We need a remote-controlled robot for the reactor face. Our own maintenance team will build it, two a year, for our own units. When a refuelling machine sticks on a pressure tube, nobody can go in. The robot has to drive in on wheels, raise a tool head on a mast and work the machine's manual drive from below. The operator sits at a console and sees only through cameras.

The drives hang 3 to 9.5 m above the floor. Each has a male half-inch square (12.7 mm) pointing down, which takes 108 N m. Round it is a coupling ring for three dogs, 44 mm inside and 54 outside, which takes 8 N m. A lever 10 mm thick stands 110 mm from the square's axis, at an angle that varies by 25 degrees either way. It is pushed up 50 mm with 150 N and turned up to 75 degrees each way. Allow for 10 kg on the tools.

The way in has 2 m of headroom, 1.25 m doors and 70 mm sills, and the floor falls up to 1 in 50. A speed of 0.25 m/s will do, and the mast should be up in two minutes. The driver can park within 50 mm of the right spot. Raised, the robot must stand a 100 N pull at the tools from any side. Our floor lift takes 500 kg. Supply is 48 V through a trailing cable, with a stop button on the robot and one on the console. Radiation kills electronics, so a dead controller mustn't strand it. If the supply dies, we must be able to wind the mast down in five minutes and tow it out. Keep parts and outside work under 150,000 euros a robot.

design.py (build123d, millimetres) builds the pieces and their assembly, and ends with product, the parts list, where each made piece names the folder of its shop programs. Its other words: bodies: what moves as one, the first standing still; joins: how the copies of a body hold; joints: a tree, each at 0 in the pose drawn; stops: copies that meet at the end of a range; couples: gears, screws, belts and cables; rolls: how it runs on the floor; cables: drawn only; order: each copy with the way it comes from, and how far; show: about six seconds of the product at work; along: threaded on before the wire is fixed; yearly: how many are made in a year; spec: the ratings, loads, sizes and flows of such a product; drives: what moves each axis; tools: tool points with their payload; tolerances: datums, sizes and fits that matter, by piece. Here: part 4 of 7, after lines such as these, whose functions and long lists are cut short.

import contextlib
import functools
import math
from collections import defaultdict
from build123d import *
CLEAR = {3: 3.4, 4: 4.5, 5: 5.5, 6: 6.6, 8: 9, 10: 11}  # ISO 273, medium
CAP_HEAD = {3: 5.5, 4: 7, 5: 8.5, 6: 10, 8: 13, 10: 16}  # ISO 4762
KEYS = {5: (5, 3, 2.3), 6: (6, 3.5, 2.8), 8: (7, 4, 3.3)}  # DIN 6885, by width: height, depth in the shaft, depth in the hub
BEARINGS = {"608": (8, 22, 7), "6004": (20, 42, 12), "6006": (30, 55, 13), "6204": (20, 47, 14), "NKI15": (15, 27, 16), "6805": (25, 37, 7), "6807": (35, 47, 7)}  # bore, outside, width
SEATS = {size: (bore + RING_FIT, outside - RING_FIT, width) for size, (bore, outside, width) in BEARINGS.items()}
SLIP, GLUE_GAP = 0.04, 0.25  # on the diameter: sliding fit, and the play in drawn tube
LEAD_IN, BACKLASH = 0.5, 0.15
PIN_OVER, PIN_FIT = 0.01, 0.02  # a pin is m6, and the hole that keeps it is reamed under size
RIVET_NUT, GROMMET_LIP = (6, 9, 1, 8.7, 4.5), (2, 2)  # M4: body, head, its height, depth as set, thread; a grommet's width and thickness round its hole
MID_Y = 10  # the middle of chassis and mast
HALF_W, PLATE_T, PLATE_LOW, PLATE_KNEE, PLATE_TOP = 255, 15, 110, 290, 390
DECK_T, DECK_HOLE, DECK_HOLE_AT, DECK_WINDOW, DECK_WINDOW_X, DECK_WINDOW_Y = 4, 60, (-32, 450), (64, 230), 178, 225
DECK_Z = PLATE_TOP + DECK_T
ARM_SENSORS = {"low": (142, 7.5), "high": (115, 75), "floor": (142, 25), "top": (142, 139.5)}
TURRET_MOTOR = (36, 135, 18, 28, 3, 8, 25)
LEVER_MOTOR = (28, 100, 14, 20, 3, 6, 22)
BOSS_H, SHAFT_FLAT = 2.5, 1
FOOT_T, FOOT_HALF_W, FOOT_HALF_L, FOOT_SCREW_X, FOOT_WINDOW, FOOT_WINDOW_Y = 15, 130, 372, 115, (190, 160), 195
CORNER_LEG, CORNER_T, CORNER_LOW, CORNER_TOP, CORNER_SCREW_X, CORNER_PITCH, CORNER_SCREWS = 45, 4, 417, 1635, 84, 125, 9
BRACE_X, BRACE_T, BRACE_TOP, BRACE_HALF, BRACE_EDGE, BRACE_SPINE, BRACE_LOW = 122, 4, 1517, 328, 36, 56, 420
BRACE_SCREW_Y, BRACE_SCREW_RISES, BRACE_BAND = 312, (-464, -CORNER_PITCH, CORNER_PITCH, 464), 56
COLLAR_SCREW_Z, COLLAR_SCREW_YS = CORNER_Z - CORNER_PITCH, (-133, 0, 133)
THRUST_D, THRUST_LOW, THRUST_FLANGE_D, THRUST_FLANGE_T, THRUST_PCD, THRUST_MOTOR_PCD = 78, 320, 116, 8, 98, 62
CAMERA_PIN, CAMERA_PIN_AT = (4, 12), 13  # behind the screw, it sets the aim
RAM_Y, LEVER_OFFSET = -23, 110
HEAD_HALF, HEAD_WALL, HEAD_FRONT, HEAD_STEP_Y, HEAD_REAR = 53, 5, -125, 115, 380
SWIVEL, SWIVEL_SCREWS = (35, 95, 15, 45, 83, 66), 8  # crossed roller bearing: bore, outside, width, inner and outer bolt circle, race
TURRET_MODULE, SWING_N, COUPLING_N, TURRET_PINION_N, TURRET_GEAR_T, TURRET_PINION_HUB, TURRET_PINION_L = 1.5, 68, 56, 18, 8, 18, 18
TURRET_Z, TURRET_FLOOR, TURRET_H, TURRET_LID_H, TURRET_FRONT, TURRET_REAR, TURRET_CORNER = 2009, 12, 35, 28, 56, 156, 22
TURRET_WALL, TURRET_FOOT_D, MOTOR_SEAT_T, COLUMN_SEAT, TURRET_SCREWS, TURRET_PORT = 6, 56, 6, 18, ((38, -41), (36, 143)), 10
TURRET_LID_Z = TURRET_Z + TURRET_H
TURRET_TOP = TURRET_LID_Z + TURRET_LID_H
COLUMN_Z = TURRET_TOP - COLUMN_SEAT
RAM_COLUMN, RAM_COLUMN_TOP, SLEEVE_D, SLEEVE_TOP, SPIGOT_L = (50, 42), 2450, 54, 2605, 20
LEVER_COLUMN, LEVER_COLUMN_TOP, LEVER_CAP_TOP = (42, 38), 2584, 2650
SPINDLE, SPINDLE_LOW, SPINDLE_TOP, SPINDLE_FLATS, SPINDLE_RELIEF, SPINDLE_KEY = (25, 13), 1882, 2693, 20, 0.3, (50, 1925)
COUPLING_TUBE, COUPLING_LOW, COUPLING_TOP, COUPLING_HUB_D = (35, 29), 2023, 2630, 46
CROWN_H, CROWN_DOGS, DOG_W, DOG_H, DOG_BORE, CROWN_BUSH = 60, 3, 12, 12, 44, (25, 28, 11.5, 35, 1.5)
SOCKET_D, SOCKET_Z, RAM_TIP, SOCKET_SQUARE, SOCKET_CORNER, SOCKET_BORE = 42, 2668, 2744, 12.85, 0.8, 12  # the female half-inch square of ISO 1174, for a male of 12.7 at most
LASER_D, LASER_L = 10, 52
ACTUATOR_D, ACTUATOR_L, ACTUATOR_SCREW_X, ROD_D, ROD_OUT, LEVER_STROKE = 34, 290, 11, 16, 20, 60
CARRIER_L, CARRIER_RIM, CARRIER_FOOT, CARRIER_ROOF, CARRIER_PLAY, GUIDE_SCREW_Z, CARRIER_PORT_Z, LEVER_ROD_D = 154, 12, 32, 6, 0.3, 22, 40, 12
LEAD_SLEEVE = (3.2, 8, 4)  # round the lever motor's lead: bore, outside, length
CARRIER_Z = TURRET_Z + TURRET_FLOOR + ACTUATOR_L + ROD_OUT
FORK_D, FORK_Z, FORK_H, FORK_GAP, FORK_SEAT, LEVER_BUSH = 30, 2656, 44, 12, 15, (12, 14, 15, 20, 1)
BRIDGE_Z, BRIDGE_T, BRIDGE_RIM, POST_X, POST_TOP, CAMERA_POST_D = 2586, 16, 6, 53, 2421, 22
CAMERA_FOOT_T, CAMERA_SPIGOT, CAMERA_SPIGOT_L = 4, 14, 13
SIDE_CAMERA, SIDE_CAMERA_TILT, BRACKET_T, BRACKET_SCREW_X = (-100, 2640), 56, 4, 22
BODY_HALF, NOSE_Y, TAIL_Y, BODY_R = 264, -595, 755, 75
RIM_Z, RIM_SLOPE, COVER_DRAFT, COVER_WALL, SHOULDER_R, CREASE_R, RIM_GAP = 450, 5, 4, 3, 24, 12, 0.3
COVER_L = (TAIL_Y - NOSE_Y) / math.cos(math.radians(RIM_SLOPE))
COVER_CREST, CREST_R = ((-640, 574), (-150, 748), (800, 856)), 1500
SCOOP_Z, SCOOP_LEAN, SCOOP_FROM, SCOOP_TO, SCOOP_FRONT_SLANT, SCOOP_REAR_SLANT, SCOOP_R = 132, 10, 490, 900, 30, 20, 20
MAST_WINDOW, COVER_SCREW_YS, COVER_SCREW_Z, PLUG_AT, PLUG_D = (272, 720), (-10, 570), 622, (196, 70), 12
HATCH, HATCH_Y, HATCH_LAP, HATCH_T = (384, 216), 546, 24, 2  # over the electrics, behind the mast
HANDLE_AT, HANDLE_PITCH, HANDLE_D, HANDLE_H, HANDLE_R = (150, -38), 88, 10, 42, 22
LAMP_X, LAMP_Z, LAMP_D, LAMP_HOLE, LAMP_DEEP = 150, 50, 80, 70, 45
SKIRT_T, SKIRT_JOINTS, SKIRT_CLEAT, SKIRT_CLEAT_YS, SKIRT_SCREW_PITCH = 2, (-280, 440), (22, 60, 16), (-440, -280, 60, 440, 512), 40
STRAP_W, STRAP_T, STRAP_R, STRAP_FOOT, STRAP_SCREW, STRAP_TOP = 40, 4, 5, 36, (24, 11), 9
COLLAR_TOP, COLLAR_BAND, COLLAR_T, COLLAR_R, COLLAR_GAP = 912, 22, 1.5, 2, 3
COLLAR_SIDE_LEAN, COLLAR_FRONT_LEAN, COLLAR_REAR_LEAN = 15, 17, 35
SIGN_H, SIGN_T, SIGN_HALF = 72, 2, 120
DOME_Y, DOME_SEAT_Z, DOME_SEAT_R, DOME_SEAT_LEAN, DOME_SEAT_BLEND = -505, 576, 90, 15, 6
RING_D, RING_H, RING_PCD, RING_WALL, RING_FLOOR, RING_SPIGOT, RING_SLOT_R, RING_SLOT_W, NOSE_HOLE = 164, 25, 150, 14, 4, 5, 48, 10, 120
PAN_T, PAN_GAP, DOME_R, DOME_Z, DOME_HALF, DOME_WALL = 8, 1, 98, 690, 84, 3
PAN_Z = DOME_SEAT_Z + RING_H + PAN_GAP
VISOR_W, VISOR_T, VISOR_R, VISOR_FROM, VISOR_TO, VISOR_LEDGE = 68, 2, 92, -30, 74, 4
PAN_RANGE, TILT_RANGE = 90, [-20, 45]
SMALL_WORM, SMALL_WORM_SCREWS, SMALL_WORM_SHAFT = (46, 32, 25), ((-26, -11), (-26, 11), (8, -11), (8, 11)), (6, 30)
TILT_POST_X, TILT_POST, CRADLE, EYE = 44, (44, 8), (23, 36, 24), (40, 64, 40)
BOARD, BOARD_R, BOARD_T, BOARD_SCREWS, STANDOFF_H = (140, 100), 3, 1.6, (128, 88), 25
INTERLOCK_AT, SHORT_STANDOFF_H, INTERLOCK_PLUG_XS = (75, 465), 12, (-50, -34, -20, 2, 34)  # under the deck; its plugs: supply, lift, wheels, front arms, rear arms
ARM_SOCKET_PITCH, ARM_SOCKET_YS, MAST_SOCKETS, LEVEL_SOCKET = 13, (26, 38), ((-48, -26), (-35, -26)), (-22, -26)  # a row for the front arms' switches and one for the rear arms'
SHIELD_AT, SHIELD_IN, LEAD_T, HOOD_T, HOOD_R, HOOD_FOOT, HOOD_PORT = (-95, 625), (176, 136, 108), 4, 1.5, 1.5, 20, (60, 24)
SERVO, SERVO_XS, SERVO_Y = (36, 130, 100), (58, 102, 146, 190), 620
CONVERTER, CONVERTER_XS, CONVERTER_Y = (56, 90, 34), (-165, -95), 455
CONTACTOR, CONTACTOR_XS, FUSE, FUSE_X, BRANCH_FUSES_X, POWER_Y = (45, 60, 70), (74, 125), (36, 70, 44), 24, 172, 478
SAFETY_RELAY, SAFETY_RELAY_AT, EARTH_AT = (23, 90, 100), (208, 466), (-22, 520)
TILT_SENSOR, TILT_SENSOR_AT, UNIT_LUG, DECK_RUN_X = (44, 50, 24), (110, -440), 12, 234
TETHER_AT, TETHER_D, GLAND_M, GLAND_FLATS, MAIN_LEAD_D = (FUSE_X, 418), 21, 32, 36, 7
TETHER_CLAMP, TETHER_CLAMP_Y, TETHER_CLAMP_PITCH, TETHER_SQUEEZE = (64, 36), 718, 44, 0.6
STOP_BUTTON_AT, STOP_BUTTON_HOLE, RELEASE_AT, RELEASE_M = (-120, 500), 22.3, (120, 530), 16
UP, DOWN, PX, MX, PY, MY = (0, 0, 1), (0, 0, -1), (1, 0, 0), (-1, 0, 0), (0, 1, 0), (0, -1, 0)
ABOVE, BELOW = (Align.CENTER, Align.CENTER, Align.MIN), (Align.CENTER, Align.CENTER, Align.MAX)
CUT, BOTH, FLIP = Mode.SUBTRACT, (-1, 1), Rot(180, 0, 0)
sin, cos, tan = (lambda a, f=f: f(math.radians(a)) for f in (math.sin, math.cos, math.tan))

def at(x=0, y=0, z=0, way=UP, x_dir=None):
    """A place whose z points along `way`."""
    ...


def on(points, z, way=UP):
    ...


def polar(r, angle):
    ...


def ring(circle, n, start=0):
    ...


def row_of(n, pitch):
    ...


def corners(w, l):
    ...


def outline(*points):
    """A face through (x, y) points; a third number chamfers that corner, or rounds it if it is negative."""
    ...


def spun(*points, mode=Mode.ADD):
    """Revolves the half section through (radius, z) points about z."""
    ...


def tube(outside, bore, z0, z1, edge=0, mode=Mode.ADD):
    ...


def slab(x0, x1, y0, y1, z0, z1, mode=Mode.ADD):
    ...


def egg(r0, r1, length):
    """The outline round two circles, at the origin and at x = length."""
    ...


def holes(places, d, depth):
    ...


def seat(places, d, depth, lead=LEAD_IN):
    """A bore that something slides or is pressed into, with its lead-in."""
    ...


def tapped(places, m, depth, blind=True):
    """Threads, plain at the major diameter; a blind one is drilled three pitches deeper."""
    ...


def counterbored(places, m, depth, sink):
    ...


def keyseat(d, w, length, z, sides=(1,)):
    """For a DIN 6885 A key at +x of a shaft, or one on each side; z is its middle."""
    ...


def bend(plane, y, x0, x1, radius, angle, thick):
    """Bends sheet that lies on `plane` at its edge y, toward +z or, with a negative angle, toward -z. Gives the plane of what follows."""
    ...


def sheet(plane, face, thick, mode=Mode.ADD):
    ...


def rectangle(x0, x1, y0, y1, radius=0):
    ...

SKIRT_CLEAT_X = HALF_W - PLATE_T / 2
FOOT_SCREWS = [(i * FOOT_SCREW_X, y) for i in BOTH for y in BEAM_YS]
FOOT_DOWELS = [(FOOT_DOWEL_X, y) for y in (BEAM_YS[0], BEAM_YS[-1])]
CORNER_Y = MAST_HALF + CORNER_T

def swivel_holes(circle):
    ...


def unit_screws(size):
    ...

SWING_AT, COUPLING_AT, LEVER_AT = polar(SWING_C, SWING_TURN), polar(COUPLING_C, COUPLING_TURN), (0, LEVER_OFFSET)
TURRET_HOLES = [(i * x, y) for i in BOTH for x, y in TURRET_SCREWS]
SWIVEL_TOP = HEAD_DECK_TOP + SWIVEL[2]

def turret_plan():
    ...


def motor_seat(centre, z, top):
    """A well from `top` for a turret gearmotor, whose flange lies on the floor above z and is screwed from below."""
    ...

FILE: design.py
def make_turret():
    floor, room = TURRET_Z + TURRET_FLOOR, HEAD_HALF - TURRET_WALL
    with BuildPart() as body:
        sheet(Plane.XY.offset(TURRET_Z), turret_plan(), TURRET_H)
        tube(TURRET_FOOT_D, 0, SWIVEL_TOP, TURRET_Z)
        tube(SWIVEL[0] - SLIP, 0, SWIVEL_TOP - 3, SWIVEL_TOP)
        sheet(Plane.XY.offset(floor), outline((-room, -room, 1 - room), (room, -room, 1 - room), (room, LEVER_OFFSET + 22, -20), (-room, LEVER_OFFSET + 22, -20)), TURRET_H, CUT)
        holes([at(z=floor)], SPINDLE[0] + 3, floor - SWIVEL_TOP + 3)
        counterbored(on(swivel_holes(SWIVEL[3]), floor), 4, floor - SWIVEL_TOP, 5)
        motor_seat(SWING_AT, TURRET_Z, floor)
        holes(on([(i * ACTUATOR_SCREW_X, LEVER_OFFSET) for i in BOTH], floor), CLEAR[4], TURRET_FLOOR)
        seat([at(0, TURRET_REAR, floor + 11, PY)], TURRET_PORT, TURRET_REAR - LEVER_OFFSET - 20)
        tapped(on(TURRET_HOLES, TURRET_LID_Z), 5, 13)
    return body.part


def make_turret_lid():
    _, outside, width = SEATS["6807"]
    with BuildPart() as lid:
        with BuildSketch(Plane.XY.offset(TURRET_LID_Z)):
            add(turret_plan())
            with Locations((POST_X, 0)):
                Circle(CAMERA_POST_D / 2 + 1)
            fillet([v for v in vertices() if v.X > HEAD_HALF - 1 and abs(v.Y) < 20 and v.X < HEAD_HALF + 1], 6)
        extrude(amount=TURRET_LID_H)
        for centre, (column, bore) in (((0, 0), RAM_COLUMN), (LEVER_AT, LEVER_COLUMN)):
            seat(on([centre], TURRET_TOP), column + GLUE_GAP, COLUMN_SEAT)
            holes(on([centre], TURRET_TOP), bore + (1 if bore > 40 else -2), TURRET_LID_H)
        seat([at(z=TURRET_LID_Z, way=DOWN)], outside, width)
        motor_seat(COUPLING_AT, TURRET_LID_Z, TURRET_TOP)
        holes(on([SWING_AT], TURRET_TOP), TURRET_MOTOR[0] + 1, TURRET_LID_H)
        counterbored(on(TURRET_HOLES, TURRET_TOP), 5, TURRET_LID_H, 5)
        counterbored([at(POST_X, 0, TURRET_LID_Z, DOWN)], 6, TURRET_LID_H, 8)
    return lid.part


def make_ram_column():
    with BuildPart() as column:
        tube(*RAM_COLUMN, COLUMN_Z, RAM_COLUMN_TOP)
    return column.part


def make_ram_sleeve():
    """Carries the coupling tube's upper bearing."""
    (_, outside, width), r, bore = SEATS["6807"], (RAM_COLUMN[1] - GLUE_GAP) / 2, COUPLING_TUBE[0] / 2 + 1
    with BuildPart() as sleeve:
        spun((bore, RAM_COLUMN_TOP - SPIGOT_L), (r, RAM_COLUMN_TOP - SPIGOT_L, LEAD_IN), (r, RAM_COLUMN_TOP), (SLEEVE_D / 2 - 0.02, RAM_COLUMN_TOP, 1), (SLEEVE_D / 2 - 0.02, SLEEVE_TOP, LEAD_IN),
             (outside / 2, SLEEVE_TOP, LEAD_IN), (outside / 2, SLEEVE_TOP - width), (outside / 2 - 2, SLEEVE_TOP - width), (outside / 2 - 2, SLEEVE_TOP - width - 2), (bore, SLEEVE_TOP - width - 2))
    return sleeve.part


COUPLING_SET_ZS = (COUPLING_LOW + (TURRET_GEAR_T + TURRET_LID_Z - COUPLING_LOW - 1) / 2, (SLEEVE_TOP + COUPLING_TOP) / 2)


def make_coupling_tube():
    """Flats at both ends take the set screws of gear and crown."""
    r = COUPLING_TUBE[0] / 2
    with BuildPart() as part:
        tube(COUPLING_TUBE[0] - SLIP, COUPLING_TUBE[1], COUPLING_LOW, COUPLING_TOP)
        for z in COUPLING_SET_ZS:
            slab(r - SHAFT_FLAT, 2 * r, -r, r, z - 4, z + 4, CUT)
    return part.part


def make_coupling_crown():
    """The coupling tool: three dogs round the ram tool. z = 0 lies on the bearing."""
    r, seat_top = COUPLING_TUBE[0] / 2 + SLIP, COUPLING_TOP - SLEEVE_TOP + 1
    with BuildPart() as crown:
        spun((r, 0), (r + 1.5, 0), (r + 1.5, 1), (SLEEVE_D / 2, 1, 1), (SLEEVE_D / 2, CROWN_H, 1), (DOG_BORE / 2, CROWN_H, 1), (DOG_BORE / 2, CROWN_H - DOG_H), (CROWN_BUSH[1] / 2, CROWN_H - DOG_H), (CROWN_BUSH[1] / 2, seat_top), (r, seat_top))
        with BuildSketch(Plane.XY.offset(CROWN_H - DOG_H + 1)):
            with PolarLocations(SLEEVE_D / 2, CROWN_DOGS, 180 / CROWN_DOGS):
                Rectangle(SLEEVE_D, SLEEVE_D - DOG_W - 4)
        extrude(amount=DOG_H, mode=CUT)
        tapped([at(SLEEVE_D / 2, 0, COUPLING_SET_ZS[1] - SLEEVE_TOP, PX)], 6, SLEEVE_D / 2, False)
    return crown.part


def make_ram_spindle():
    """Hollow for the laser's beam; a key below and two flats above carry the torque. The socket seats on its end, clear of the flats' shoulders."""
    d = SPINDLE[0]
    with BuildPart() as spindle:
        tube(d - SLIP, SPINDLE[1], SPINDLE_LOW, SPINDLE_TOP)
        keyseat(d, 8, *SPINDLE_KEY)
        for i in BOTH:
            slab(i * SPINDLE_FLATS / 2, i * d, -d, d, SOCKET_Z - SPINDLE_RELIEF, SPINDLE_TOP, CUT)
    return spindle.part


def make_ram_socket():
    length, seat_l = RAM_TIP - SOCKET_Z, SPINDLE_TOP - SOCKET_Z
    with BuildPart() as socket:
        spun((0, 0), (SOCKET_D / 2, 0, 1), (SOCKET_D / 2, length - 24), (SOCKET_D / 2 - 6, length, 1), (SOCKET_SQUARE / 2 + 4, length), (SOCKET_BORE / 2, length - 4), (SOCKET_BORE / 2, length - 5), (0, length - 5))
        holes([at(z=length)], SOCKET_BORE, length)
        holes([at(way=DOWN)], 19, length - 24)
        extrude(rectangle(-SPINDLE_FLATS / 2 - 0.05, SPINDLE_FLATS / 2 + 0.05, -SPINDLE[0] / 2 - 0.05, SPINDLE[0] / 2 + 0.05, 5), seat_l, UP, mode=CUT)
        extrude(rectangle(-SOCKET_SQUARE / 2, SOCKET_SQUARE / 2, -SOCKET_SQUARE / 2, SOCKET_SQUARE / 2, SOCKET_CORNER), length, UP, mode=CUT)
        tapped([at(SOCKET_D / 2, 0, seat_l / 2, PX)], 6, SOCKET_D / 2, False)
    return socket.part


def make_laser():
    with BuildPart() as laser:
        tube(LASER_D, 0, 0, LASER_L, 0.3)
        holes([at(z=LASER_L)], 5, 2)
    return laser.part


def make_actuator():
    with BuildPart() as case:
        tube(ACTUATOR_D, 0, 0, ACTUATOR_L, 0.5)
        holes([at(z=ACTUATOR_L)], ROD_D + 0.1, LEVER_STROKE + 50)
        holes(on([(i * ACTUATOR_SCREW_X, 0) for i in BOTH], 0, DOWN), 4, 10)
    return case.part


def make_actuator_rod():
    with BuildPart() as rod:
        tube(ROD_D, 0, ACTUATOR_L - LEVER_STROKE - 50, ACTUATOR_L + ROD_OUT)
        tube(8, 0, ACTUATOR_L + ROD_OUT, ACTUATOR_L + ROD_OUT + 12)
    return rod.part


def cap_screws(r):
    return [at(i * r, 0, LEVER_COLUMN_TOP - SPIGOT_L / 2, (i, 0, 0)) for i in BOTH]


def make_lever_column():
    """One slot guides and stops the carrier's screw, the other passes its motor's lead."""
    with BuildPart() as column:
        tube(*LEVER_COLUMN, COLUMN_Z, LEVER_COLUMN_TOP)
        for way, z, w in ((PX, GUIDE_SCREW_Z, CAP_HEAD[4] + 0.1), (PY, CARRIER_PORT_Z, LEAD_SLEEVE[1])):
            with BuildSketch(Plane((0, 0, CARRIER_Z + z + LEVER_STROKE / 2), x_dir=UP, z_dir=way)):
                SlotCenterToCenter(LEVER_STROKE, w)
            extrude(amount=LEVER_COLUMN[0], mode=CUT)
        holes(cap_screws(LEVER_COLUMN[0] / 2), CLEAR[4], 4)
    return column.part


CARRIER_D, CARRIER_BORE = LEVER_COLUMN[1] - CARRIER_PLAY, LEVER_MOTOR[0] + 0.5


def make_carrier_foot():
    """Screws onto the actuator's rod; the guide screw holds the carrier on it."""
    r = (CARRIER_BORE - SLIP) / 2
    with BuildPart() as foot:
        spun((0, 0), (CARRIER_D / 2, 0, LEAD_IN), (CARRIER_D / 2, CARRIER_RIM), (r, CARRIER_RIM), (r, CARRIER_FOOT, LEAD_IN), (0, CARRIER_FOOT))
        tapped([at(way=DOWN)], 8, 14)
        tapped([at(r, 0, GUIDE_SCREW_Z, PX)], 4, 8)
    return foot.part


def make_lever_carrier():
    """Slides in the column; the gearmotor hangs by its flange under the roof."""
    r = CARRIER_D / 2
    with BuildPart() as carrier:
        tube(CARRIER_D, LEVER_MOTOR[2] + 0.1, CARRIER_RIM, CARRIER_L, LEAD_IN)
        seat([at(z=CARRIER_RIM, way=DOWN)], CARRIER_BORE, CARRIER_L - CARRIER_RIM - CARRIER_ROOF)
        holes(on(ring(LEVER_MOTOR[3], 4, 45), CARRIER_L), CLEAR[3], CARRIER_ROOF)
        counterbored([at(r, 0, GUIDE_SCREW_Z, PX)], 4, r, 1)
        holes([at(0, r, CARRIER_PORT_Z, PY)], LEAD_SLEEVE[1], r)
    return carrier.part


LEVER_ROD_Z = CARRIER_Z + CARRIER_L + 1
LEVER_ROD_L, LEVER_ROD_SET_ZS = FORK_Z + FORK_SEAT - LEVER_ROD_Z, (5, 11)


def make_lever_rod():
    r = LEVER_ROD_D / 2
    with BuildPart() as rod:
        tube(LEVER_ROD_D, 0, 0, LEVER_ROD_L, LEAD_IN)
        holes([at(way=DOWN)], LEVER_MOTOR[5], LEVER_MOTOR[6] - CARRIER_ROOF + 1)
        tapped([at(r, 0, z, PX) for z in LEVER_ROD_SET_ZS], 3, r, False)
        slab(r - SHAFT_FLAT, 2 * r, -r, r, LEVER_ROD_L - FORK_SEAT + 2, LEVER_ROD_L, CUT)
    return rod.part


def make_lever_cap():
    """Comes off with two screws, and the carrier is drawn out after it."""
    r, bore, low = (LEVER_COLUMN[1] - GLUE_GAP) / 2, LEVER_BUSH[1] / 2, LEVER_COLUMN_TOP - SPIGOT_L
    with BuildPart() as cap:
        spun((bore, low), (r, low, LEAD_IN), (r, LEVER_COLUMN_TOP), (LEVER_COLUMN[0] / 2 - 0.02, LEVER_COLUMN_TOP), (LEVER_COLUMN[0] / 2 - 0.02, LEVER_CAP_TOP, 2), (bore, LEVER_CAP_TOP, LEAD_IN))
        tapped(cap_screws(r), 4, 8)
    return cap.part


def make_lever_fork():
    """The lever tool: it goes over the machine's lever to push and turn it."""
    with BuildPart() as fork:
        tube(FORK_D, 0, 0, FORK_H, 1.5)
        seat([at(way=DOWN)], LEVER_ROD_D + 0.05, FORK_SEAT)
        slab(-FORK_D, FORK_D, -FORK_GAP / 2, FORK_GAP / 2, FORK_H / 2, FORK_H, CUT)
        tapped([at(FORK_D / 2, 0, FORK_SEAT / 2 + 1, PX)], 5, FORK_D / 2, False)
    return fork.part


BRIDGE_HALF, BRIDGE_REAR = SLEEVE_D / 2 + BRIDGE_RIM, LEVER_OFFSET + LEVER_COLUMN[0] / 2 + BRIDGE_RIM
BRIDGE_SETS = [(0, SLEEVE_D / 2, 6), (LEVER_OFFSET, LEVER_COLUMN[0] / 2, 12)]  # set screws: where, on what radius, how long


def make_bridge():
    with BuildPart() as bridge:
        extrude(outline((-BRIDGE_HALF, -BRIDGE_HALF, 1 - BRIDGE_HALF), (BRIDGE_HALF, -BRIDGE_HALF, 1 - BRIDGE_HALF), (BRIDGE_HALF, BRIDGE_REAR, -3), (-BRIDGE_HALF, BRIDGE_REAR, -3)), BRIDGE_T, UP)
        for y, r, _ in BRIDGE_SETS:
            seat([at(0, y, 0, DOWN)], 2 * r, BRIDGE_T)
            tapped([at(BRIDGE_HALF, y, BRIDGE_T / 2, PX)], 5, BRIDGE_HALF, False)
        tapped([at(i * BRACKET_SCREW_X, BRIDGE_REAR, BRIDGE_T / 2, PY) for i in BOTH], 5, 10)
    return bridge.part


SIDE_CAMERA_PIN = (SIDE_CAMERA[0] - CAMERA_PIN_AT * sin(SIDE_CAMERA_TILT), SIDE_CAMERA[1] - CAMERA_PIN_AT * cos(SIDE_CAMERA_TILT))


def make_camera_bracket():
    """Its y is the height."""
    (x, z), low, high = SIDE_CAMERA, BRIDGE_Z, BRIDGE_Z + BRIDGE_T
    with BuildPart() as bracket:
        extrude(outline((BRIDGE_HALF, low, -3), (BRIDGE_HALF, high, -3), (-BRIDGE_HALF, high, -20), (x + 2, z + 22, -12), (x - 30, z - 10, -12), (-BRIDGE_HALF - 10, low, -20)), BRACKET_T, UP)
        holes(on([(i * BRACKET_SCREW_X, (low + high) / 2) for i in BOTH], BRACKET_T), CLEAR[5], BRACKET_T)
        holes(on([SIDE_CAMERA], BRACKET_T), CLEAR[6], BRACKET_T)
        holes(on([SIDE_CAMERA_PIN], BRACKET_T), CAMERA_PIN[0] - PIN_FIT, BRACKET_T)
    return bracket.part


def make_camera_post():
    with BuildPart() as post:
        tube(CAMERA_POST_D, 0, TURRET_TOP, POST_TOP, LEAD_IN)
        tapped([at(z=TURRET_TOP, way=DOWN)], 6, 12)
        seat([at(z=POST_TOP)], CAMERA_SPIGOT, CAMERA_SPIGOT_L + 7)
        tapped([at(CAMERA_POST_D / 2, 0, POST_TOP - CAMERA_SPIGOT_L / 2, PX)], 4, CAMERA_POST_D / 2, False)
    return post.part


def make_camera_foot():
    """Screwed to the upright camera on the bench; it then drops into the post, where a set screw holds it."""
    with BuildPart() as foot:
        spun((0, -CAMERA_SPIGOT_L), ((CAMERA_SPIGOT - SLIP) / 2, -CAMERA_SPIGOT_L, LEAD_IN), ((CAMERA_SPIGOT - SLIP) / 2, 0), (CAMERA_POST_D / 2, 0), (CAMERA_POST_D / 2, CAMERA_FOOT_T), (0, CAMERA_FOOT_T))
        Hole(CLEAR[6] / 2)
    return foot.part


def make_box_unit(w, l, h):
    """An electric unit in its case, with a lug at each end and a row of plug-in terminals on top."""
    with BuildPart() as unit:
        Box(w, l, h - 8, align=ABOVE)
        chamfer(unit.edges().filter_by(Axis.Y).group_by(Axis.Z)[-1], 3)
        extrude(rectangle(-9, 9, -l / 2 - UNIT_LUG, l / 2 + UNIT_LUG, 3), 2, UP)
        slab(-w / 2 + 6, w / 2 - 6, -l / 2 + 6, l / 2 - 6, h - 8, h)
        holes(on(unit_screws((w, l, h)), 2), CLEAR[4], 2)
    return unit.part


# ================================================================ covers
RIM = Plane((0, NOSE_Y, RIM_Z), x_dir=PX, z_dir=(0, -sin(RIM_SLOPE), cos(RIM_SLOPE)))  # the cover is built on its rim, which rises to the rear
LOCAL = RIM.location.inverse()
SKIRT_IN, SKIRT_R = BODY_HALF - SKIRT_T, BODY_R - SKIRT_T
NOSE_SEAT = Pos(0, DOME_Y, DOME_SEAT_Z)


@functools.cache
def crest():
    """The cover's side view, in the robot's y and z."""
    (y0, z0), (y1, z1), (y2, z2) = COVER_CREST
    return outline((y0, z0), (y1, z1, -CREST_R), (y2, z2), (y2, 0), (y0, 0))


def roof(y):
    return max(v.Y for v in (crest() & Edge.make_line((y, 0), (y, 1000))).vertices())


def flank_place(y, z, side, inset=0):
    """On the cover's side wall, facing out."""
    height = (LOCAL * Pos(0, y, z)).position.Z
    wall = RIM.location * at(way=(side * cos(COVER_DRAFT), 0, sin(COVER_DRAFT)))
    return at(side * (BODY_HALF - height * tan(COVER_DRAFT)), y, z, tuple(wall.z_axis.direction), tuple(wall.x_axis.direction)) * Pos(0, 0, -inset)


def ridges(solid):
    """The sharp outside edges above the rim."""
    found = []
    for edge in solid.edges().filter_by(lambda e: e.center().Z > 1):
        a, b = (face.normal_at(edge @ 0.5) for face in solid.faces() if edge in face.edges())
        found += [edge] * (a.get_angle(b) > 3 and not solid.is_inside(edge @ 0.5 + (a - b).normalized() * 0.3))
    return found


def hollow(plan, depth, lean, blend):
    """A dent that widens from its floor, with a blend all round."""
    with BuildPart(mode=Mode.PRIVATE) as dent:
        extrude(plan, depth, UP, taper=-lean)
        fillet(dent.faces().sort_by(Axis.Z)[0].edges(), blend)
    return dent.part


@functools.cache
def cover_body(inset, below=0):
    """The cover's outside, or with an inset its inside, which is the forming tool."""
    side = inset / cos(COVER_DRAFT)
    with BuildPart() as body:
        s = side - below * tan(COVER_DRAFT)
        extrude(rectangle(s - BODY_HALF, BODY_HALF - s, s, COVER_L - s, BODY_R - s).moved(Pos(0, 0, -below)), 330, taper=COVER_DRAFT)
        top = offset(crest(), -inset, mode=Mode.PRIVATE).face() if inset else crest()
        extrude(top.moved(LOCAL * Plane.YZ.location), 2 * BODY_HALF, both=True, mode=Mode.INTERSECT)
        tops = [f for f in body.faces() if f.normal_at().Z > 0.8]
        fillet([e for f in tops for e in f.edges() if sum(e in g.edges() for g in tops) == 1], SHOULDER_R - inset)
        for i in BOTH:  # a flat scoop in each side
            floor = Plane((i * (BODY_HALF - SCOOP_Z * tan(COVER_DRAFT) - inset / cos(SCOOP_LEAN)), 0, SCOOP_Z), x_dir=(0, i, 0), z_dir=(i * cos(SCOOP_LEAN), 0, sin(SCOOP_LEAN)))
            grow, front, rear = inset * tan(22.5), tan(SCOOP_FRONT_SLANT), tan(SCOOP_REAR_SLANT)
            shape = [(SCOOP_FROM - grow / cos(SCOOP_FRONT_SLANT) - front * z, z) for z in (-60, 220)] + [(SCOOP_TO + grow / cos(SCOOP_REAR_SLANT) + rear * z, z) for z in (220, -60)]
            add(hollow(outline(*[(i * y, z) for y, z in shape]), 45, 45, SCOOP_R + inset).moved(floor.location), mode=CUT)
        r = DOME_SEAT_R + inset * tan(45 - DOME_SEAT_LEAN / 2)
        add(hollow(egg(r, r, 200), 130, DOME_SEAT_LEAN, DOME_SEAT_BLEND + inset).moved(LOCAL * NOSE_SEAT * Pos(0, 0, -inset) * Rot(0, 0, -90)), mode=CUT)
        fillet(ridges(body.part), CREASE_R - inset)
    return body.part


LAMPS = [RIM.location * at(i * LAMP_X, LAMP_Z * tan(COVER_DRAFT), LAMP_Z, (0, -cos(COVER_DRAFT), sin(COVER_DRAFT))) for i in BOTH]
COVER_SCREWS = [flank_place(y, COVER_SCREW_Z, i) for i in BOTH for y in COVER_SCREW_YS]
ROOF_SLOPE = math.degrees(math.atan2(COVER_CREST[2][1] - COVER_CREST[1][1], COVER_CREST[2][0] - COVER_CREST[1][0]))
WINDOW_Y = (LOCAL * Pos(0, MID_Y, 720)).position.Y


def on_roof(x, y):
    return at(x, y, COVER_CREST[1][1] + (y - COVER_CREST[1][0]) * tan(ROOF_SLOPE), (0, -sin(ROOF_SLOPE), cos(ROOF_SLOPE)))


PLUGS, HATCH_SEAT = [on_roof(i * PLUG_AT[0], PLUG_AT[1]) for i in BOTH], on_roof(0, HATCH_Y)
HANDLES = [(i * HANDLE_AT[0], HANDLE_AT[1]) for i in BOTH]
HANDLE_SCREWS = [(x, y + j * HANDLE_PITCH / 2) for x, y in HANDLES for j in BOTH]
HATCH_SCREWS = corners(HATCH[0] + HATCH_LAP, 0.6 * HATCH[1]) + [(0, i * (HATCH[1] + HATCH_LAP) / 2) for i in BOTH]


def make_cover():
    with BuildPart() as cover:
        add(cover_body(0))
        add(cover_body(COVER_WALL, 12), mode=CUT)
        extrude(rectangle(-MAST_WINDOW[0] / 2, MAST_WINDOW[0] / 2, WINDOW_Y - MAST_WINDOW[1] / 2, WINDOW_Y + MAST_WINDOW[1] / 2, 10), 330, UP, mode=CUT)
        extrude(rectangle(-HATCH[0] / 2, HATCH[0] / 2, -HATCH[1] / 2, HATCH[1] / 2, HATCH_LAP).moved(Pos(0, (LOCAL * HATCH_SEAT).position.Y, 0)), 330, UP, mode=CUT)
        outside = lambda places: [LOCAL * p * Pos(0, 0, 1) for p in places]
        holes(outside(LAMPS), LAMP_HOLE, 6)
        holes(outside(COVER_SCREWS), CLEAR[6], 6)
        holes(outside(HATCH_SEAT * p for p in on(HATCH_SCREWS, 0)), RIVET_NUT[0], 6)
        holes(outside(PLUGS), PLUG_D, 6)
        holes([Pos((LOCAL * NOSE_SEAT).position + Vector(0, 0, 10))], NOSE_HOLE + 1, 20)
        holes(outside(NOSE_SEAT * p for p in on(ring(RING_PCD, 4, 45), 0)), CLEAR[4], 6)
    return cover.part


def make_hatch():
    """The fuses are changed through it. For other work the collars and the cover's four screws come off, and the cover is slid up the mast."""
    w, l = (size / 2 + HATCH_LAP for size in HATCH)
    with BuildPart() as hatch:
        extrude(rectangle(-w, w, -l, l, 2 * HATCH_LAP), HATCH_T, UP)
        holes(on(HATCH_SCREWS + HANDLE_SCREWS, HATCH_T), CLEAR[4], HATCH_T)
    return hatch.part


HANDLE_FEET = on([(0, i * HANDLE_PITCH / 2) for i in BOTH], 0, DOWN)


def make_handle():
    """A bow of round bar, along y."""
    half, top = HANDLE_PITCH / 2, HANDLE_H - HANDLE_D / 2
    with BuildPart() as handle:
        with BuildLine(Plane.YZ):
            FilletPolyline((-half, 0), (-half, top), (half, top), (half, 0), radius=HANDLE_R)
        with BuildSketch():
            with Locations((0, -half)):
                Circle(HANDLE_D / 2)
        sweep()
        holes(HANDLE_FEET, 4, 10)
    return handle.part


def make_rivet_nut():
    body, head, height, depth, thread = RIVET_NUT
    with BuildPart() as nut:  # the fold of its neck behind the sheet is left out
        spun((2, -depth), (body / 2, -depth, 0.4), (body / 2, 0), (head / 2, 0), (head / 2, height), (2.1, height), (2.1, thread - depth), (2, thread - depth))
    return nut.part


def make_plug():
    with BuildPart() as plug:
        spun((0, -8), (PLUG_D / 2 - 1, -8), (PLUG_D / 2 + 0.6, -COVER_WALL), (PLUG_D / 2, -COVER_WALL), (PLUG_D / 2, 0), (11, 0), (11, 7, -4), (0, 7))
    return plug.part


def make_lamp():
    """Reflector, bezel and threaded body; the bezel seats on z = 0."""
    r = LAMP_HOLE / 2 - 0.5
    with BuildPart() as lamp:
        spun((0, -LAMP_DEEP), (r - 14, -LAMP_DEEP), (r, -20), (r, 0), (LAMP_D / 2, 0), (LAMP_D / 2, 5, -3), (r, 5), (r, 2), (r - 2, 2), (24, -14), (10, -25), (5, -25), (5, -10, -4), (0, -10))
    return lamp.part


def make_lamp_glass():
    with BuildPart() as glass:
        tube(LAMP_HOLE - 1, 0, 2, 5)
    return glass.part


def make_lamp_nut():
    with BuildPart() as nut:
        tube(LAMP_D - 3, LAMP_HOLE - 1, -COVER_WALL - 6, -COVER_WALL)
    return nut.part


def skirt_screws(side, y0, y1):
    ys = [y + j * SKIRT_SCREW_PITCH / 2 for y in SKIRT_CLEAT_YS for j in BOTH]
    return [at(side * BODY_HALF, y, DECK_Z + SKIRT_CLEAT[2] / 2, (side, 0, 0)) for y in ys if y0 < y < y1]


def skirt(y0, y1, sides=BOTH):
    """The stretch of the skirt from y0 to y1; the cover's rim stands just over its top edge."""
    extrude(rectangle(-BODY_HALF, BODY_HALF, NOSE_Y, TAIL_Y, BODY_R).moved(Pos(0, 0, PLATE_TOP)), 200, UP)
    extrude(rectangle(-SKIRT_IN, SKIRT_IN, NOSE_Y + SKIRT_T, TAIL_Y - SKIRT_T, SKIRT_R).moved(Pos(0, 0, PLATE_TOP)), 200, UP, mode=CUT)
    slab(min(0, sides[0] * BODY_HALF), BODY_HALF, y0, y1, PLATE_TOP, PLATE_TOP + 200, Mode.INTERSECT)
    split(bisect_by=RIM.offset(-RIM_GAP), keep=Keep.BOTTOM)
    holes([p for side in sides for p in skirt_screws(side, y0, y1)], CLEAR[5], SKIRT_T)


def make_front_skirt():
    with BuildPart() as part:
        skirt(NOSE_Y, SKIRT_JOINTS[0] - 0.3)
    return part.part


def make_side_skirt():
    with BuildPart() as part:
        skirt(*SKIRT_JOINTS, (1,))
    return part.part


def on_tail(x, z):
    return at(x, TAIL_Y, z, PY)


def make_rear_skirt():
    with BuildPart() as part:
        skirt(SKIRT_JOINTS[1] + 0.3, TAIL_Y)
        holes([on_tail(*TETHER_AT)], GLAND_M + 0.5, SKIRT_T)
        holes([on_tail(*RELEASE_AT)], RELEASE_M + 0.3, SKIRT_T)
        holes([on_tail(*STOP_BUTTON_AT)], STOP_BUTTON_HOLE, SKIRT_T)  # IEC 60947-5-1, 22 mm
    return part.part


def make_skirt_cleat():
    """Its face on x = 0 takes the skirt."""
    w, l, h = SKIRT_CLEAT
    with BuildPart() as cleat:
        slab(-w, 0, -l / 2, l / 2, 0, h)
        counterbored([at(SKIRT_CLEAT_X - SKIRT_IN, 0, h)], 6, h, 7)
        tapped([at(0, i * SKIRT_SCREW_PITCH / 2, h / 2, PX) for i in BOTH], 5, 10)
    return cleat.part


STRAP_RISE, STRAP_KNEE = COVER_SCREW_Z - COVER_WALL * sin(COVER_DRAFT) - DECK_Z, 24


def make_cover_strap():
    """Stands on the deck with its back on y = 0; its top leans in with the cover's wall."""
    w, r = STRAP_W / 2, STRAP_R + STRAP_T
    with BuildPart() as strap:
        sheet(Plane.XY, rectangle(-w, w, -STRAP_FOOT, -r), STRAP_T)
        leg = bend(Plane.XY, -r, -w, w, STRAP_R, 90, STRAP_T)
        sheet(leg, rectangle(-w, w, 0, STRAP_RISE - STRAP_KNEE - r), STRAP_T)
        top, rise = bend(leg, STRAP_RISE - STRAP_KNEE - r, -w, w, STRAP_R, COVER_DRAFT, STRAP_T), (STRAP_KNEE - r * sin(COVER_DRAFT)) / cos(COVER_DRAFT)
        sheet(top, rectangle(-w, w, 0, rise + STRAP_TOP), STRAP_T)
        holes(on(STRAP_HOLES, STRAP_T), CLEAR[4], STRAP_T)
        tapped([top.location * at(0, rise, 0, DOWN)], 4, STRAP_T, False)
    return strap.part


STRAP_HOLES = [(i * STRAP_SCREW[1], -STRAP_SCREW[0]) for i in BOTH]
STRAP_LEAN = (STRAP_R + STRAP_T) * (1 - cos(COVER_DRAFT)) + (STRAP_KNEE - (STRAP_R + STRAP_T) * sin(COVER_DRAFT)) * tan(COVER_DRAFT)


def strap_place(screw):
    inside, out = screw * Pos(0, 0, -COVER_WALL), screw.z_axis.direction
    return Pos(inside.position.X, inside.position.Y, DECK_Z) * Rot(0, 0, math.degrees(math.atan2(-out.X, out.Y))) * Pos(0, STRAP_LEAN, 0)


COLLAR_KNEE, COLLAR_X = COLLAR_TOP - COLLAR_BAND, BRACE_X + BRACE_T
COLLAR_LEANS = {-1: COLLAR_FRONT_LEAN, 1: COLLAR_REAR_LEAN}


def collar_y(end, z):
    return MID_Y + end * (CORNER_Y + (COLLAR_KNEE - z) * tan(COLLAR_LEANS[end]))


def collar_x(z):
    return COLLAR_X + (COLLAR_KNEE - z) * tan(COLLAR_SIDE_LEAN)


def collar_foot(end):
    """The height at which a corner of the collar comes down to the cover."""
    z = COLLAR_KNEE
    for _ in range(6):
        z = roof(collar_y(end, z)) + COLLAR_GAP
    return round(z)


def collar_panel(top, lean, foot, screws):
    """A band on z = 0 that lies on the mast, with y pointing down from the knee, and a flap that leans out; `foot` gives the flap's corners as (x, height)."""
    heel = (COLLAR_R + COLLAR_T) * tan(lean / 2)
    sheet(Plane.XY, rectangle(*top, -COLLAR_BAND, -heel), COLLAR_T)
    flap = bend(Plane.XY, -heel, *top, COLLAR_R, lean, COLLAR_T)
    sheet(flap, outline((top[1], 0), (top[0], 0), *[(x, (COLLAR_KNEE - z) / cos(lean) - heel) for x, z in foot]), COLLAR_T)
    holes(on([(x, COLLAR_KNEE - COLLAR_SCREW_Z) for x in screws], COLLAR_T), CLEAR[4], COLLAR_T)


def make_end_collar(end):
    z, half = collar_foot(end), COLLAR_X + COLLAR_T - 0.3
    with BuildPart() as panel:
        collar_panel((-half, half), COLLAR_LEANS[end], [(i * (collar_x(z) + COLLAR_T - 0.3), z) for i in BOTH], (-CORNER_SCREW_X, CORNER_SCREW_X))
    return panel.part


def make_side_collar(side):
    """Its x is the robot's y on the right, and the other way on the left."""
    (y0, z0), (y1, z1) = ((collar_y(end, collar_foot(end)) - end * 0.5, collar_foot(end)) for end in BOTH)
    foot = [(y0, z0), *[(y, roof(y) + COLLAR_GAP) for y in range(-300, 1, 100)], (y1, z1)]
    with BuildPart() as panel:
        collar_panel((0.5 - CORNER_Y, CORNER_Y - 0.5), COLLAR_SIDE_LEAN, [(side * (MID_Y - y), z) for y, z in foot[::-side]], (-BRACE_SCREW_Y, *COLLAR_SCREW_YS, BRACE_SCREW_Y))
    return panel.part


def make_sign_plate():
    spread = SIGN_H * cos(COLLAR_FRONT_LEAN) * tan(COLLAR_SIDE_LEAN)
    with BuildPart() as sign:
        extrude(outline((-SIGN_HALF, 0, -8), (SIGN_HALF, 0, -8), (SIGN_HALF + spread, SIGN_H, -8), (-SIGN_HALF - spread, SIGN_H, -8)), SIGN_T, UP)
    return sign.part


# ================================================================ nose camera
def make_small_worm():
    """A worm gearmotor with a potentiometer on its output, which stands on z, its motor lies toward -x."""
    l, w, h = SMALL_WORM
    with BuildPart() as case:
        slab(15 - l, 15, -w / 2, w / 2, -h, 0)
        with Locations(at(15 - l, 0, -h / 2, MX)):
            Cylinder(12, 26, align=ABOVE)
        holes([at()], SMALL_WORM_SHAFT[0] + 0.2, 15)
        holes(on(SMALL_WORM_SCREWS, 0), 3, 7)
    return case.part


def make_small_worm_shaft():
    d, reach = SMALL_WORM_SHAFT
    with BuildPart() as shaft:
        tube(d, 0, -14.9, reach, 0.3)
        slab(d / 2 - SHAFT_FLAT, d, -d, d, 12, reach, CUT)
    return shaft.part


PAN_BEARING_Z, PAN_SET_Z = RING_FLOOR + 1, 18  # from the seat
PAN_MOTOR_SCREWS = [(y, -x) for x, y in SMALL_WORM_SCREWS]

def make_dome_ring():
    """z = 0 lies on the cover; a slot in its floor passes the camera's lead. The pan plate brings its bearing, whose outer ring slides into an H7 seat."""
    (_, outside, width), spigot, room = BEARINGS["6805"], NOSE_HOLE / 2 - 0.5, RING_D / 2 - RING_WALL
    with BuildPart() as part:
        spun((4, -RING_SPIGOT), (spigot, -RING_SPIGOT, LEAD_IN), (spigot, 0), (RING_D / 2, 0, LEAD_IN), (RING_D / 2, RING_H, 1), (room, RING_H), (room, RING_FLOOR), (outside / 2 + 4, RING_FLOOR),
             (outside / 2 + 4, PAN_BEARING_Z + width), (outside / 2, PAN_BEARING_Z + width, LEAD_IN), (outside / 2, PAN_BEARING_Z), (outside / 2 - 2, PAN_BEARING_Z), (outside / 2 - 2, RING_FLOOR - 1), (4, RING_FLOOR - 1))
        with BuildSketch(Plane.XY.offset(-RING_SPIGOT)):
            SlotArc(Edge.make_circle(RING_SLOT_R, start_angle=-PAN_RANGE - 90, end_angle=PAN_RANGE - 90), RING_SLOT_W)
        extrude(amount=RING_SPIGOT + RING_FLOOR, mode=CUT)
        counterbored(on(PAN_MOTOR_SCREWS, PAN_BEARING_Z + width), 3, RING_H, PAN_BEARING_Z + width + 1)
        tapped(on(ring(RING_PCD, 4, 45), 0, DOWN), 4, 10)
        holes([at(0, RING_D / 2, PAN_SET_Z, PY)], 6, RING_WALL + 1)
    return part.part


PAN_D, DOME_SCREWS = RING_D - 2 * DOME_WALL - 0.5, (90, 210, 330)
TILT_POST_SCREWS = [(TILT_POST_X + TILT_POST[1] / 2, i * 14) for i in BOTH]


def make_pan_plate():
    """z = 0 lies on the cover's seat."""
    (bore, _, width), low = SEATS["6805"], RING_H + PAN_GAP
    with BuildPart() as plate:
        spun((0, PAN_BEARING_Z), (bore / 2, PAN_BEARING_Z, LEAD_IN), (bore / 2, PAN_BEARING_Z + width), (bore / 2 + 1.5, PAN_BEARING_Z + width), (bore / 2 + 1.5, low), (PAN_D / 2, low, LEAD_IN),
             (PAN_D / 2, low + PAN_T, LEAD_IN), (0, low + PAN_T))
        Hole(SMALL_WORM_SHAFT[0] / 2)
        tapped([at(0, bore / 2 + 1.5, PAN_SET_Z, PY)], 4, bore / 2 + 1.5, False)
        holes([at(0, -RING_SLOT_R, low + PAN_T)], RING_SLOT_W + 2, PAN_T)
        holes(on(TILT_POST_SCREWS, low + PAN_T), CLEAR[4], PAN_T)
        tapped([at(*polar(PAN_D / 2, a), low + PAN_T / 2, (cos(a), sin(a), 0), UP) for a in DOME_SCREWS], 3, 7)
    return plate.part


def make_tilt_post():
    """Its y is the height from the tilt axis; the motor lies on z = 0."""
    w, t = TILT_POST
    low = PAN_Z + PAN_T - DOME_Z
    with BuildPart() as post:
        extrude(outline((-w / 2, low), (w / 2, low), (w / 2, 18, -8), (-w / 2, 18, -8)), t, UP)
        holes([at(z=t)], SMALL_WORM_SHAFT[0] + 2, t)
        counterbored(on([(y, x) for x, y in SMALL_WORM_SCREWS], t), 3, t, 3)
        tapped([at(y, low, t / 2, MY) for _, y in TILT_POST_SCREWS], 4, 9)
    return post.part


EYE_SCREWS = [(0, i * 11) for i in BOTH]


def make_cradle():
    """Sits on the tilt shaft and carries the camera on z = 0."""
    t, l, w = CRADLE
    with BuildPart() as cradle:
        Box(w, l, t, align=ABOVE)
        Hole(SMALL_WORM_SHAFT[0] / 2)
        counterbored(on(EYE_SCREWS, t), 3, t, t - 8)
        tapped([at(w / 2, 0, t / 2 - 4, PX)], 4, w / 2, False)
    return cradle.part


def make_nose_camera():
    """A zoom block that looks toward -y."""
    with BuildPart() as camera:
        Box(*EYE)
        with Locations(at(0, -EYE[1] / 2, 0, MY)):
            Cylinder(17, 22, align=ABOVE)
        holes([at(0, -EYE[1] / 2 - 22, 0, MY)], 28, 3)
        holes([at(EYE[0] / 2, y, 0, PX) for _, y in EYE_SCREWS], 3, 6)
    return camera.part


def visor_sector(r0, r1, half, start, end, mode):
    """Part of a ring about the tilt axis; the angles rise from straight ahead."""
    revolve(rectangle(-half, half, -r1, -r0).rotate(Axis.X, -start), Axis((0, 0, 0), MX), end - start, mode=mode)


def dome_body(inset):
    """A ball with flat cheeks on a cone, about the tilt axis."""
    r, neck, low = DOME_R - inset, RING_D / 2 - inset, PAN_Z - DOME_Z
    knee = (neck, low + PAN_T + 1)
    tangent = math.degrees(math.atan2(knee[1], knee[0]) + math.acos(r / math.hypot(*knee)))
    with BuildPart() as body:
        with BuildSketch(Plane.XZ):
            with BuildLine():
                Polyline((0, r), (0, low), (neck, low), knee, polar(r, tangent))
                ThreePointArc(polar(r, tangent), polar(r, 45), (0, r))
            make_face()
        revolve(axis=Axis.Z)
        slab(inset - DOME_HALF, DOME_HALF - inset, -2 * r, 2 * r, low, 2 * r, Mode.INTERSECT)
        visor_sector(VISOR_R - VISOR_T - inset, 2 * r, VISOR_W / 2 + 0.3 + inset, VISOR_FROM - 0.3 - 0.7 * inset, VISOR_TO + 0.3 + 0.7 * inset, CUT)
    return body.part


def make_dome():
    outer, inner = dome_body(0), dome_body(DOME_WALL)
    with BuildPart() as dome:
        add(outer)
        add(inner, mode=CUT)
        visor_sector(70, DOME_R, VISOR_W / 2 - VISOR_LEDGE, VISOR_FROM + 3, VISOR_TO - 3, CUT)
        holes([at(*polar(RING_D / 2 + 1, a), PAN_Z + PAN_T / 2 - DOME_Z, (cos(a), sin(a), 0), UP) for a in DOME_SCREWS], CLEAR[3], DOME_WALL + 2)
    return dome.part


def make_visor():
    with BuildPart() as visor:
        visor_sector(VISOR_R - VISOR_T, VISOR_R, VISOR_W / 2, VISOR_FROM, VISOR_TO, Mode.ADD)
    return visor.part


# ================================================================ deck and electrics
AMPLIFIERS = ("Servo drive", "Servo drive", "Arm amplifier", "Arm amplifier")  # lift, wheels, front arms, rear arms
INTERLOCK = Pos(*INTERLOCK_AT, PLATE_TOP) * Rot(0, 180, 0)
UNITS = ([(name, SERVO, (x, SERVO_Y)) for name, x in zip(AMPLIFIERS, SERVO_XS)] + [(name, CONVERTER, (x, CONVERTER_Y)) for name, x in zip(("Converter 24 V", "Converter 12 V"), CONVERTER_XS)]
         + [("Contactor", CONTACTOR, (x, POWER_Y)) for x in CONTACTOR_XS] + [("Fuse", FUSE, (FUSE_X, POWER_Y)), ("Branch fuses", FUSE, (BRANCH_FUSES_X, POWER_Y))]
         + [("Safety relay", SAFETY_RELAY, SAFETY_RELAY_AT), ("Tilt sensor", TILT_SENSOR, TILT_SENSOR_AT)])
TETHER_CLAMP_SCREWS = [(i * TETHER_CLAMP_PITCH / 2, 0) for i in BOTH]
SHIELD = [size + 2 * LEAD_T for size in SHIELD_IN]
HOOD_SCREWS = corners(SHIELD[0] + 2 * HOOD_T + HOOD_FOOT, SHIELD[1] - 40)


def make_deck():
    """Lies on the side plates and closes the body from below."""
    with BuildPart() as deck:
        extrude(rectangle(0.3 - SKIRT_IN, SKIRT_IN - 0.3, NOSE_Y + SKIRT_T + 0.3, TAIL_Y - SKIRT_T - 0.3, SKIRT_R), DECK_T, UP)
        with BuildSketch():
            with Locations(*[(0, MID_Y + i * FOOT_WINDOW_Y) for i in BOTH]):
                RectangleRounded(*FOOT_WINDOW, 25)
            with Locations(*[(i * DECK_WINDOW_X, MID_Y + j * DECK_WINDOW_Y) for i in BOTH for j in BOTH]):
                RectangleRounded(*DECK_WINDOW, 20)
        extrude(amount=DECK_T, mode=CUT)
        holes(on([(x, MID_Y + y) for x, y in FOOT_SCREWS + FOOT_DOWELS], DECK_T), CLEAR[8], DECK_T)
        holes(on([(i * SKIRT_CLEAT_X, y) for i in BOTH for y in SKIRT_CLEAT_YS], DECK_T), CLEAR[6], DECK_T)
        holes([at(0, MID_Y, DECK_T)], THRUST_D + 4, DECK_T)
        holes([at(*DECK_HOLE_AT, DECK_T)], DECK_HOLE, DECK_T)
        holes(on([(TETHER_AT[0] + x, TETHER_CLAMP_Y) for x, _ in TETHER_CLAMP_SCREWS], DECK_T), CLEAR[8], DECK_T)
        tapped([Pos(0, 0, DECK_T - DECK_Z) * strap_place(screw) * Pos(*p) for screw in COVER_SCREWS for p in STRAP_HOLES] + on([EARTH_AT], DECK_T), 4, DECK_T, False)
        tapped(on([(x + u, y + v) for _, size, (x, y) in UNITS for u, v in unit_screws(size)] + [(SHIELD_AT[0] + u, SHIELD_AT[1] + v) for u, v in HOOD_SCREWS], DECK_T), 4, DECK_T, False)
        tapped(on([(x + u, y + v) for x, y in (SHIELD_AT, INTERLOCK_AT) for u, v in corners(*BOARD_SCREWS)], DECK_T), 3, DECK_T, False)
    return deck.part


def make_ring_terminal():
    """M4; its ring lies on z = 0, and its wire leaves toward -y."""
    with BuildPart() as terminal:
        tube(9.5, 4.3, 0, 1)
        slab(-2.8, 2.8, -10, -3.5, 0, 1)
        with Locations(at(0, -8.3, 2.8, MY)):
            Cylinder(3.35, 13.5, align=ABOVE)
    return terminal.part


def make_shield_floor():
    with BuildPart() as floor:
        Box(*SHIELD[:2], LEAD_T, align=ABOVE)
        holes(on(corners(*BOARD_SCREWS), LEAD_T), 8, LEAD_T)
    return floor.part


def make_shield():
    """A lead box, open below, with a notch for the leads."""
    with BuildPart() as box:
        slab(-SHIELD[0] / 2, SHIELD[0] / 2, -SHIELD[1] / 2, SHIELD[1] / 2, LEAD_T, SHIELD[2])
        chamfer(box.edges().filter_by(Axis.Y).group_by(Axis.Z)[-1], 2)
        Box(*SHIELD_IN[:2], SHIELD[2] - LEAD_T, align=ABOVE, mode=CUT)
        slab(-HOOD_PORT[0] / 2, HOOD_PORT[0] / 2, -SHIELD[1], 0, 0, LEAD_T + HOOD_PORT[1], CUT)
    return box.part


def make_shield_hood():
    """Straps the lead box to the deck."""
    half, w, r, top = SHIELD[1] / 2, SHIELD[0] / 2, HOOD_R + HOOD_T, Plane.XY.offset(SHIELD[2])
    with BuildPart() as hood:
        sheet(top, rectangle(HOOD_R - w, w - HOOD_R, -half, half), HOOD_T)
        for turn in (90, -90):
            leg = bend(top.rotated((0, 0, turn)), w - HOOD_R, -half, half, HOOD_R, -90, HOOD_T)
            sheet(leg, rectangle(-half, half, 0, SHIELD[2] - HOOD_R - r), HOOD_T)
            sheet(bend(leg, SHIELD[2] - HOOD_R - r, -half, half, HOOD_R, 90, HOOD_T), rectangle(-half, half, 0, HOOD_FOOT - HOOD_R), HOOD_T)
        holes(on(HOOD_SCREWS, HOOD_T), CLEAR[4], HOOD_T)
    return hood.part


def make_board():
    with BuildPart() as board:
        extrude(rectangle(-BOARD[0] / 2, BOARD[0] / 2, -BOARD[1] / 2, BOARD[1] / 2, BOARD_R), BOARD_T, UP)
        holes(on(corners(*BOARD_SCREWS), BOARD_T), 3.2, BOARD_T)
    return board.part


def arm_socket(side, out, k):
    """Where the k-th switch of an arm is plugged into the interlock board."""
    return row_of(2 * len(ARM_SENSORS), ARM_SOCKET_PITCH)[k + len(ARM_SENSORS) * (side < 0)], ARM_SOCKET_YS[out > 0]


def make_standoff(height, stud):
    with BuildPart() as standoff:
        with BuildSketch():
            RegularPolygon(2.75, 6, major_radius=False)
        extrude(amount=height)
        tube(3, 0, -stud, 0)
        holes([at(z=height)], 3, 7)
    return standoff.part


def make_gland():
    """M32 x 1.5; it seats on z = 0."""
    r, dome = GLAND_M / 2, GLAND_FLATS / 2 - 1
    with BuildPart() as gland:
        with BuildSketch():
            RegularPolygon(GLAND_FLATS / 2, 6, major_radius=False)
        extrude(amount=24)
        spun((0, -9), (r, -9, 0.5), (r, 0), (dome, 0), (dome, 34, -5), (0, 34))
        Hole(TETHER_D / 2)
    return gland.part


def make_tether_clamp():
    """Two of these, face to face on z = 0, squeeze the tether and take its pull to the deck."""
    (w, l), h = TETHER_CLAMP, TETHER_AT[1] - DECK_Z
    with BuildPart() as half:
        Box(w, l, h, align=ABOVE)
        holes([at(0, l / 2, 0, PY)], TETHER_D - TETHER_SQUEEZE, l)
        holes(on(TETHER_CLAMP_SCREWS, h), CLEAR[8], h)
    return half.part


def make_release_socket():
    """M12, with a thread M16 x 1.5 for the panel; it seats on z = 0."""
    with BuildPart() as socket:
        spun((0, -12), (RELEASE_M / 2, -12, 0.5), (RELEASE_M / 2, 0), (10, 0), (10, 4, 0.5), (7.5, 4), (7.5, 13, 0.5), (6, 13), (6, 5), (4, 5), (4, 12), (0, 12))
    return socket.part


def make_panel_nut(m, flats, height):
    with BuildPart() as nut:
        with BuildSketch():
            RegularPolygon(flats / 2, 6, major_radius=False)
            Circle(m / 2, mode=CUT)
        extrude(amount=height)
    return nut.part


def make_stop_button():
    with BuildPart() as button:
        spun((0, -47), (11, -47, 1), (11, 0), (14.75, 0), (14.75, 11, 1), (9, 11), (9, 26), (20, 28), (20, 39, -7), (0, 39))
    return button.part


# ================================================================ putting it together
PLACES, BODIES, SCREWS = defaultdict(list), defaultdict(list, chassis=[]), {}
JOINS, JOINTS, COUPLES, STOPS, DRIVES, CABLES, ORDER = [], [], [], [], [], [], []
SCREW_KINDS = {"Cap": "ISO4762", "Button": "ISO7380", "Black": "ISO7380", "Sunk": "ISO10642", "Set": "ISO4026"}
HERE, SIDES = Location(), {-1: "right", 1: "left"}


def point(place, *offset):
    return [round(v, 3) + 0 for v in (place * Pos(*offset) if offset else place).position]


def heading(place, way=UP):
    return [round(v, 5) + 0 for v in (place * Pos(*way)).position - place.position]


def up(z, turn=0):
    return Pos(0, 0, z) * Rot(0, 0, turn)


class Bench:
    """A frame on one body. What is put there gets its place, its body and its step in the order of assembly."""

    def __init__(self, frame=HERE, body="chassis", steps=ORDER):
        self.frame, self.body, self.steps = frame, body, steps

    def at(self, place=HERE, body=None):
        return Bench(self.frame * place, body or self.body, self.steps)

    def copy(self, piece, place, body=None):
        PLACES[piece].append(self.frame * place)
        BODIES[body or self.body].append(f"{piece}-{len(PLACES[piece])}")
        return BODIES[body or self.body][-1]

    def way_in(self, place, way, travel, then=None):
        first = heading(self.frame * place, way)
        return {"path": [[v * travel for v in first], heading(self.frame * place, then)]} if then else {"from": first, "travel": travel}

    def put(self, piece, place=HERE, way=UP, travel=100, then=None, body=None):
        """`way` is where it comes from, in its own frame."""
        self.steps.append({"put": [self.copy(piece, place, body)], **self.way_in(place, way, travel, then)})
        return self.steps[-1]["put"][0]

    def many(self, piece, places, way=UP, travel=100):
        batches = defaultdict(list)
        for place in places:
            batches[tuple(heading(self.frame * place, way))].append(self.copy(piece, place))
        self.steps += [{"put": names, "from": list(start), "travel": travel} for start, names in batches.items()]
        return sum(batches.values(), [])

    def screw(self, kind, m, length, places):
        piece = f"{kind} screw M{m}x{length}"
        SCREWS[piece] = f"{SCREW_KINDS[kind]} M{m}x{length}"
        return self.many(piece, places, travel=length + 2)

    def unit(self, parts, place=HERE, way=UP, travel=100):
        """The parts of one bought unit: each with its body, and its place in the unit if it has one."""
        names = [self.copy(piece, place * (inner[0] if inner else HERE), body) for piece, body, *inner in parts]
        self.steps.append({"put": names, **self.way_in(place, way, travel)})
        return names

    def bearing(self, size, place, inner, outer, way=UP):
        return self.unit([(f"Inner ring {size}", inner), (f"Outer ring {size}", outer)], place, way, 60)

    def chain(self, piece, place):
        self.steps.append({"put": [self.copy(piece, place)], "in_place": "wound"})
        return self.steps[-1]["put"][0]

    def joint(self, name, parent, place=HERE, kind="hinge", way=UP, **words):
        """The body `name` moves on `parent` about, or along, the z of the place."""
        JOINTS.append({"name": name, "type": kind, "on": parent, "moves": name, "at": point(self.frame * place), "axis": heading(self.frame * place, way), **words})

    @contextlib.contextmanager
    def group(self, name, way=UP, travel=150, then=None):
        aside = Bench(self.frame, self.body, [])
        yield aside
        self.steps += [{"group": name, "steps": aside.steps}, {"put": ["@" + name], **self.way_in(HERE, way, travel, then)}]


def join(how, first, *others):
    JOINS.extend([first, other, how] for other in others)


def follows(follower, driver, between, **words):
    COUPLES.append({"follows": follower, "drive": driver, "between": between, **words})


def drive(joint, by, rated, peak, speed, brake=False):
    DRIVES.append({"joint": joint, "by": by, "rated": rated, "peak": peak, "speed": speed, "brake": brake})


def keyed(bench, d, w, length, z, then=(0, 0, 100), turns=(0,)):
    for turn in turns:
        bench.put(f"Key {w}x{length}", up(z, turn) * Pos(d / 2 - KEYS[w][1], 0, 0), PX, KEYS[w][1] + 1, then)


def mesh(n, turn=0):
    """The turn of a wheel of n teeth that meets a tooth of its mate, which lies toward -x: a gap faces it, and its set screw is near `turn`."""
    return 180 + (round((turn - 180) * n / 360) + 0.5) * 360 / n


robot = Bench()
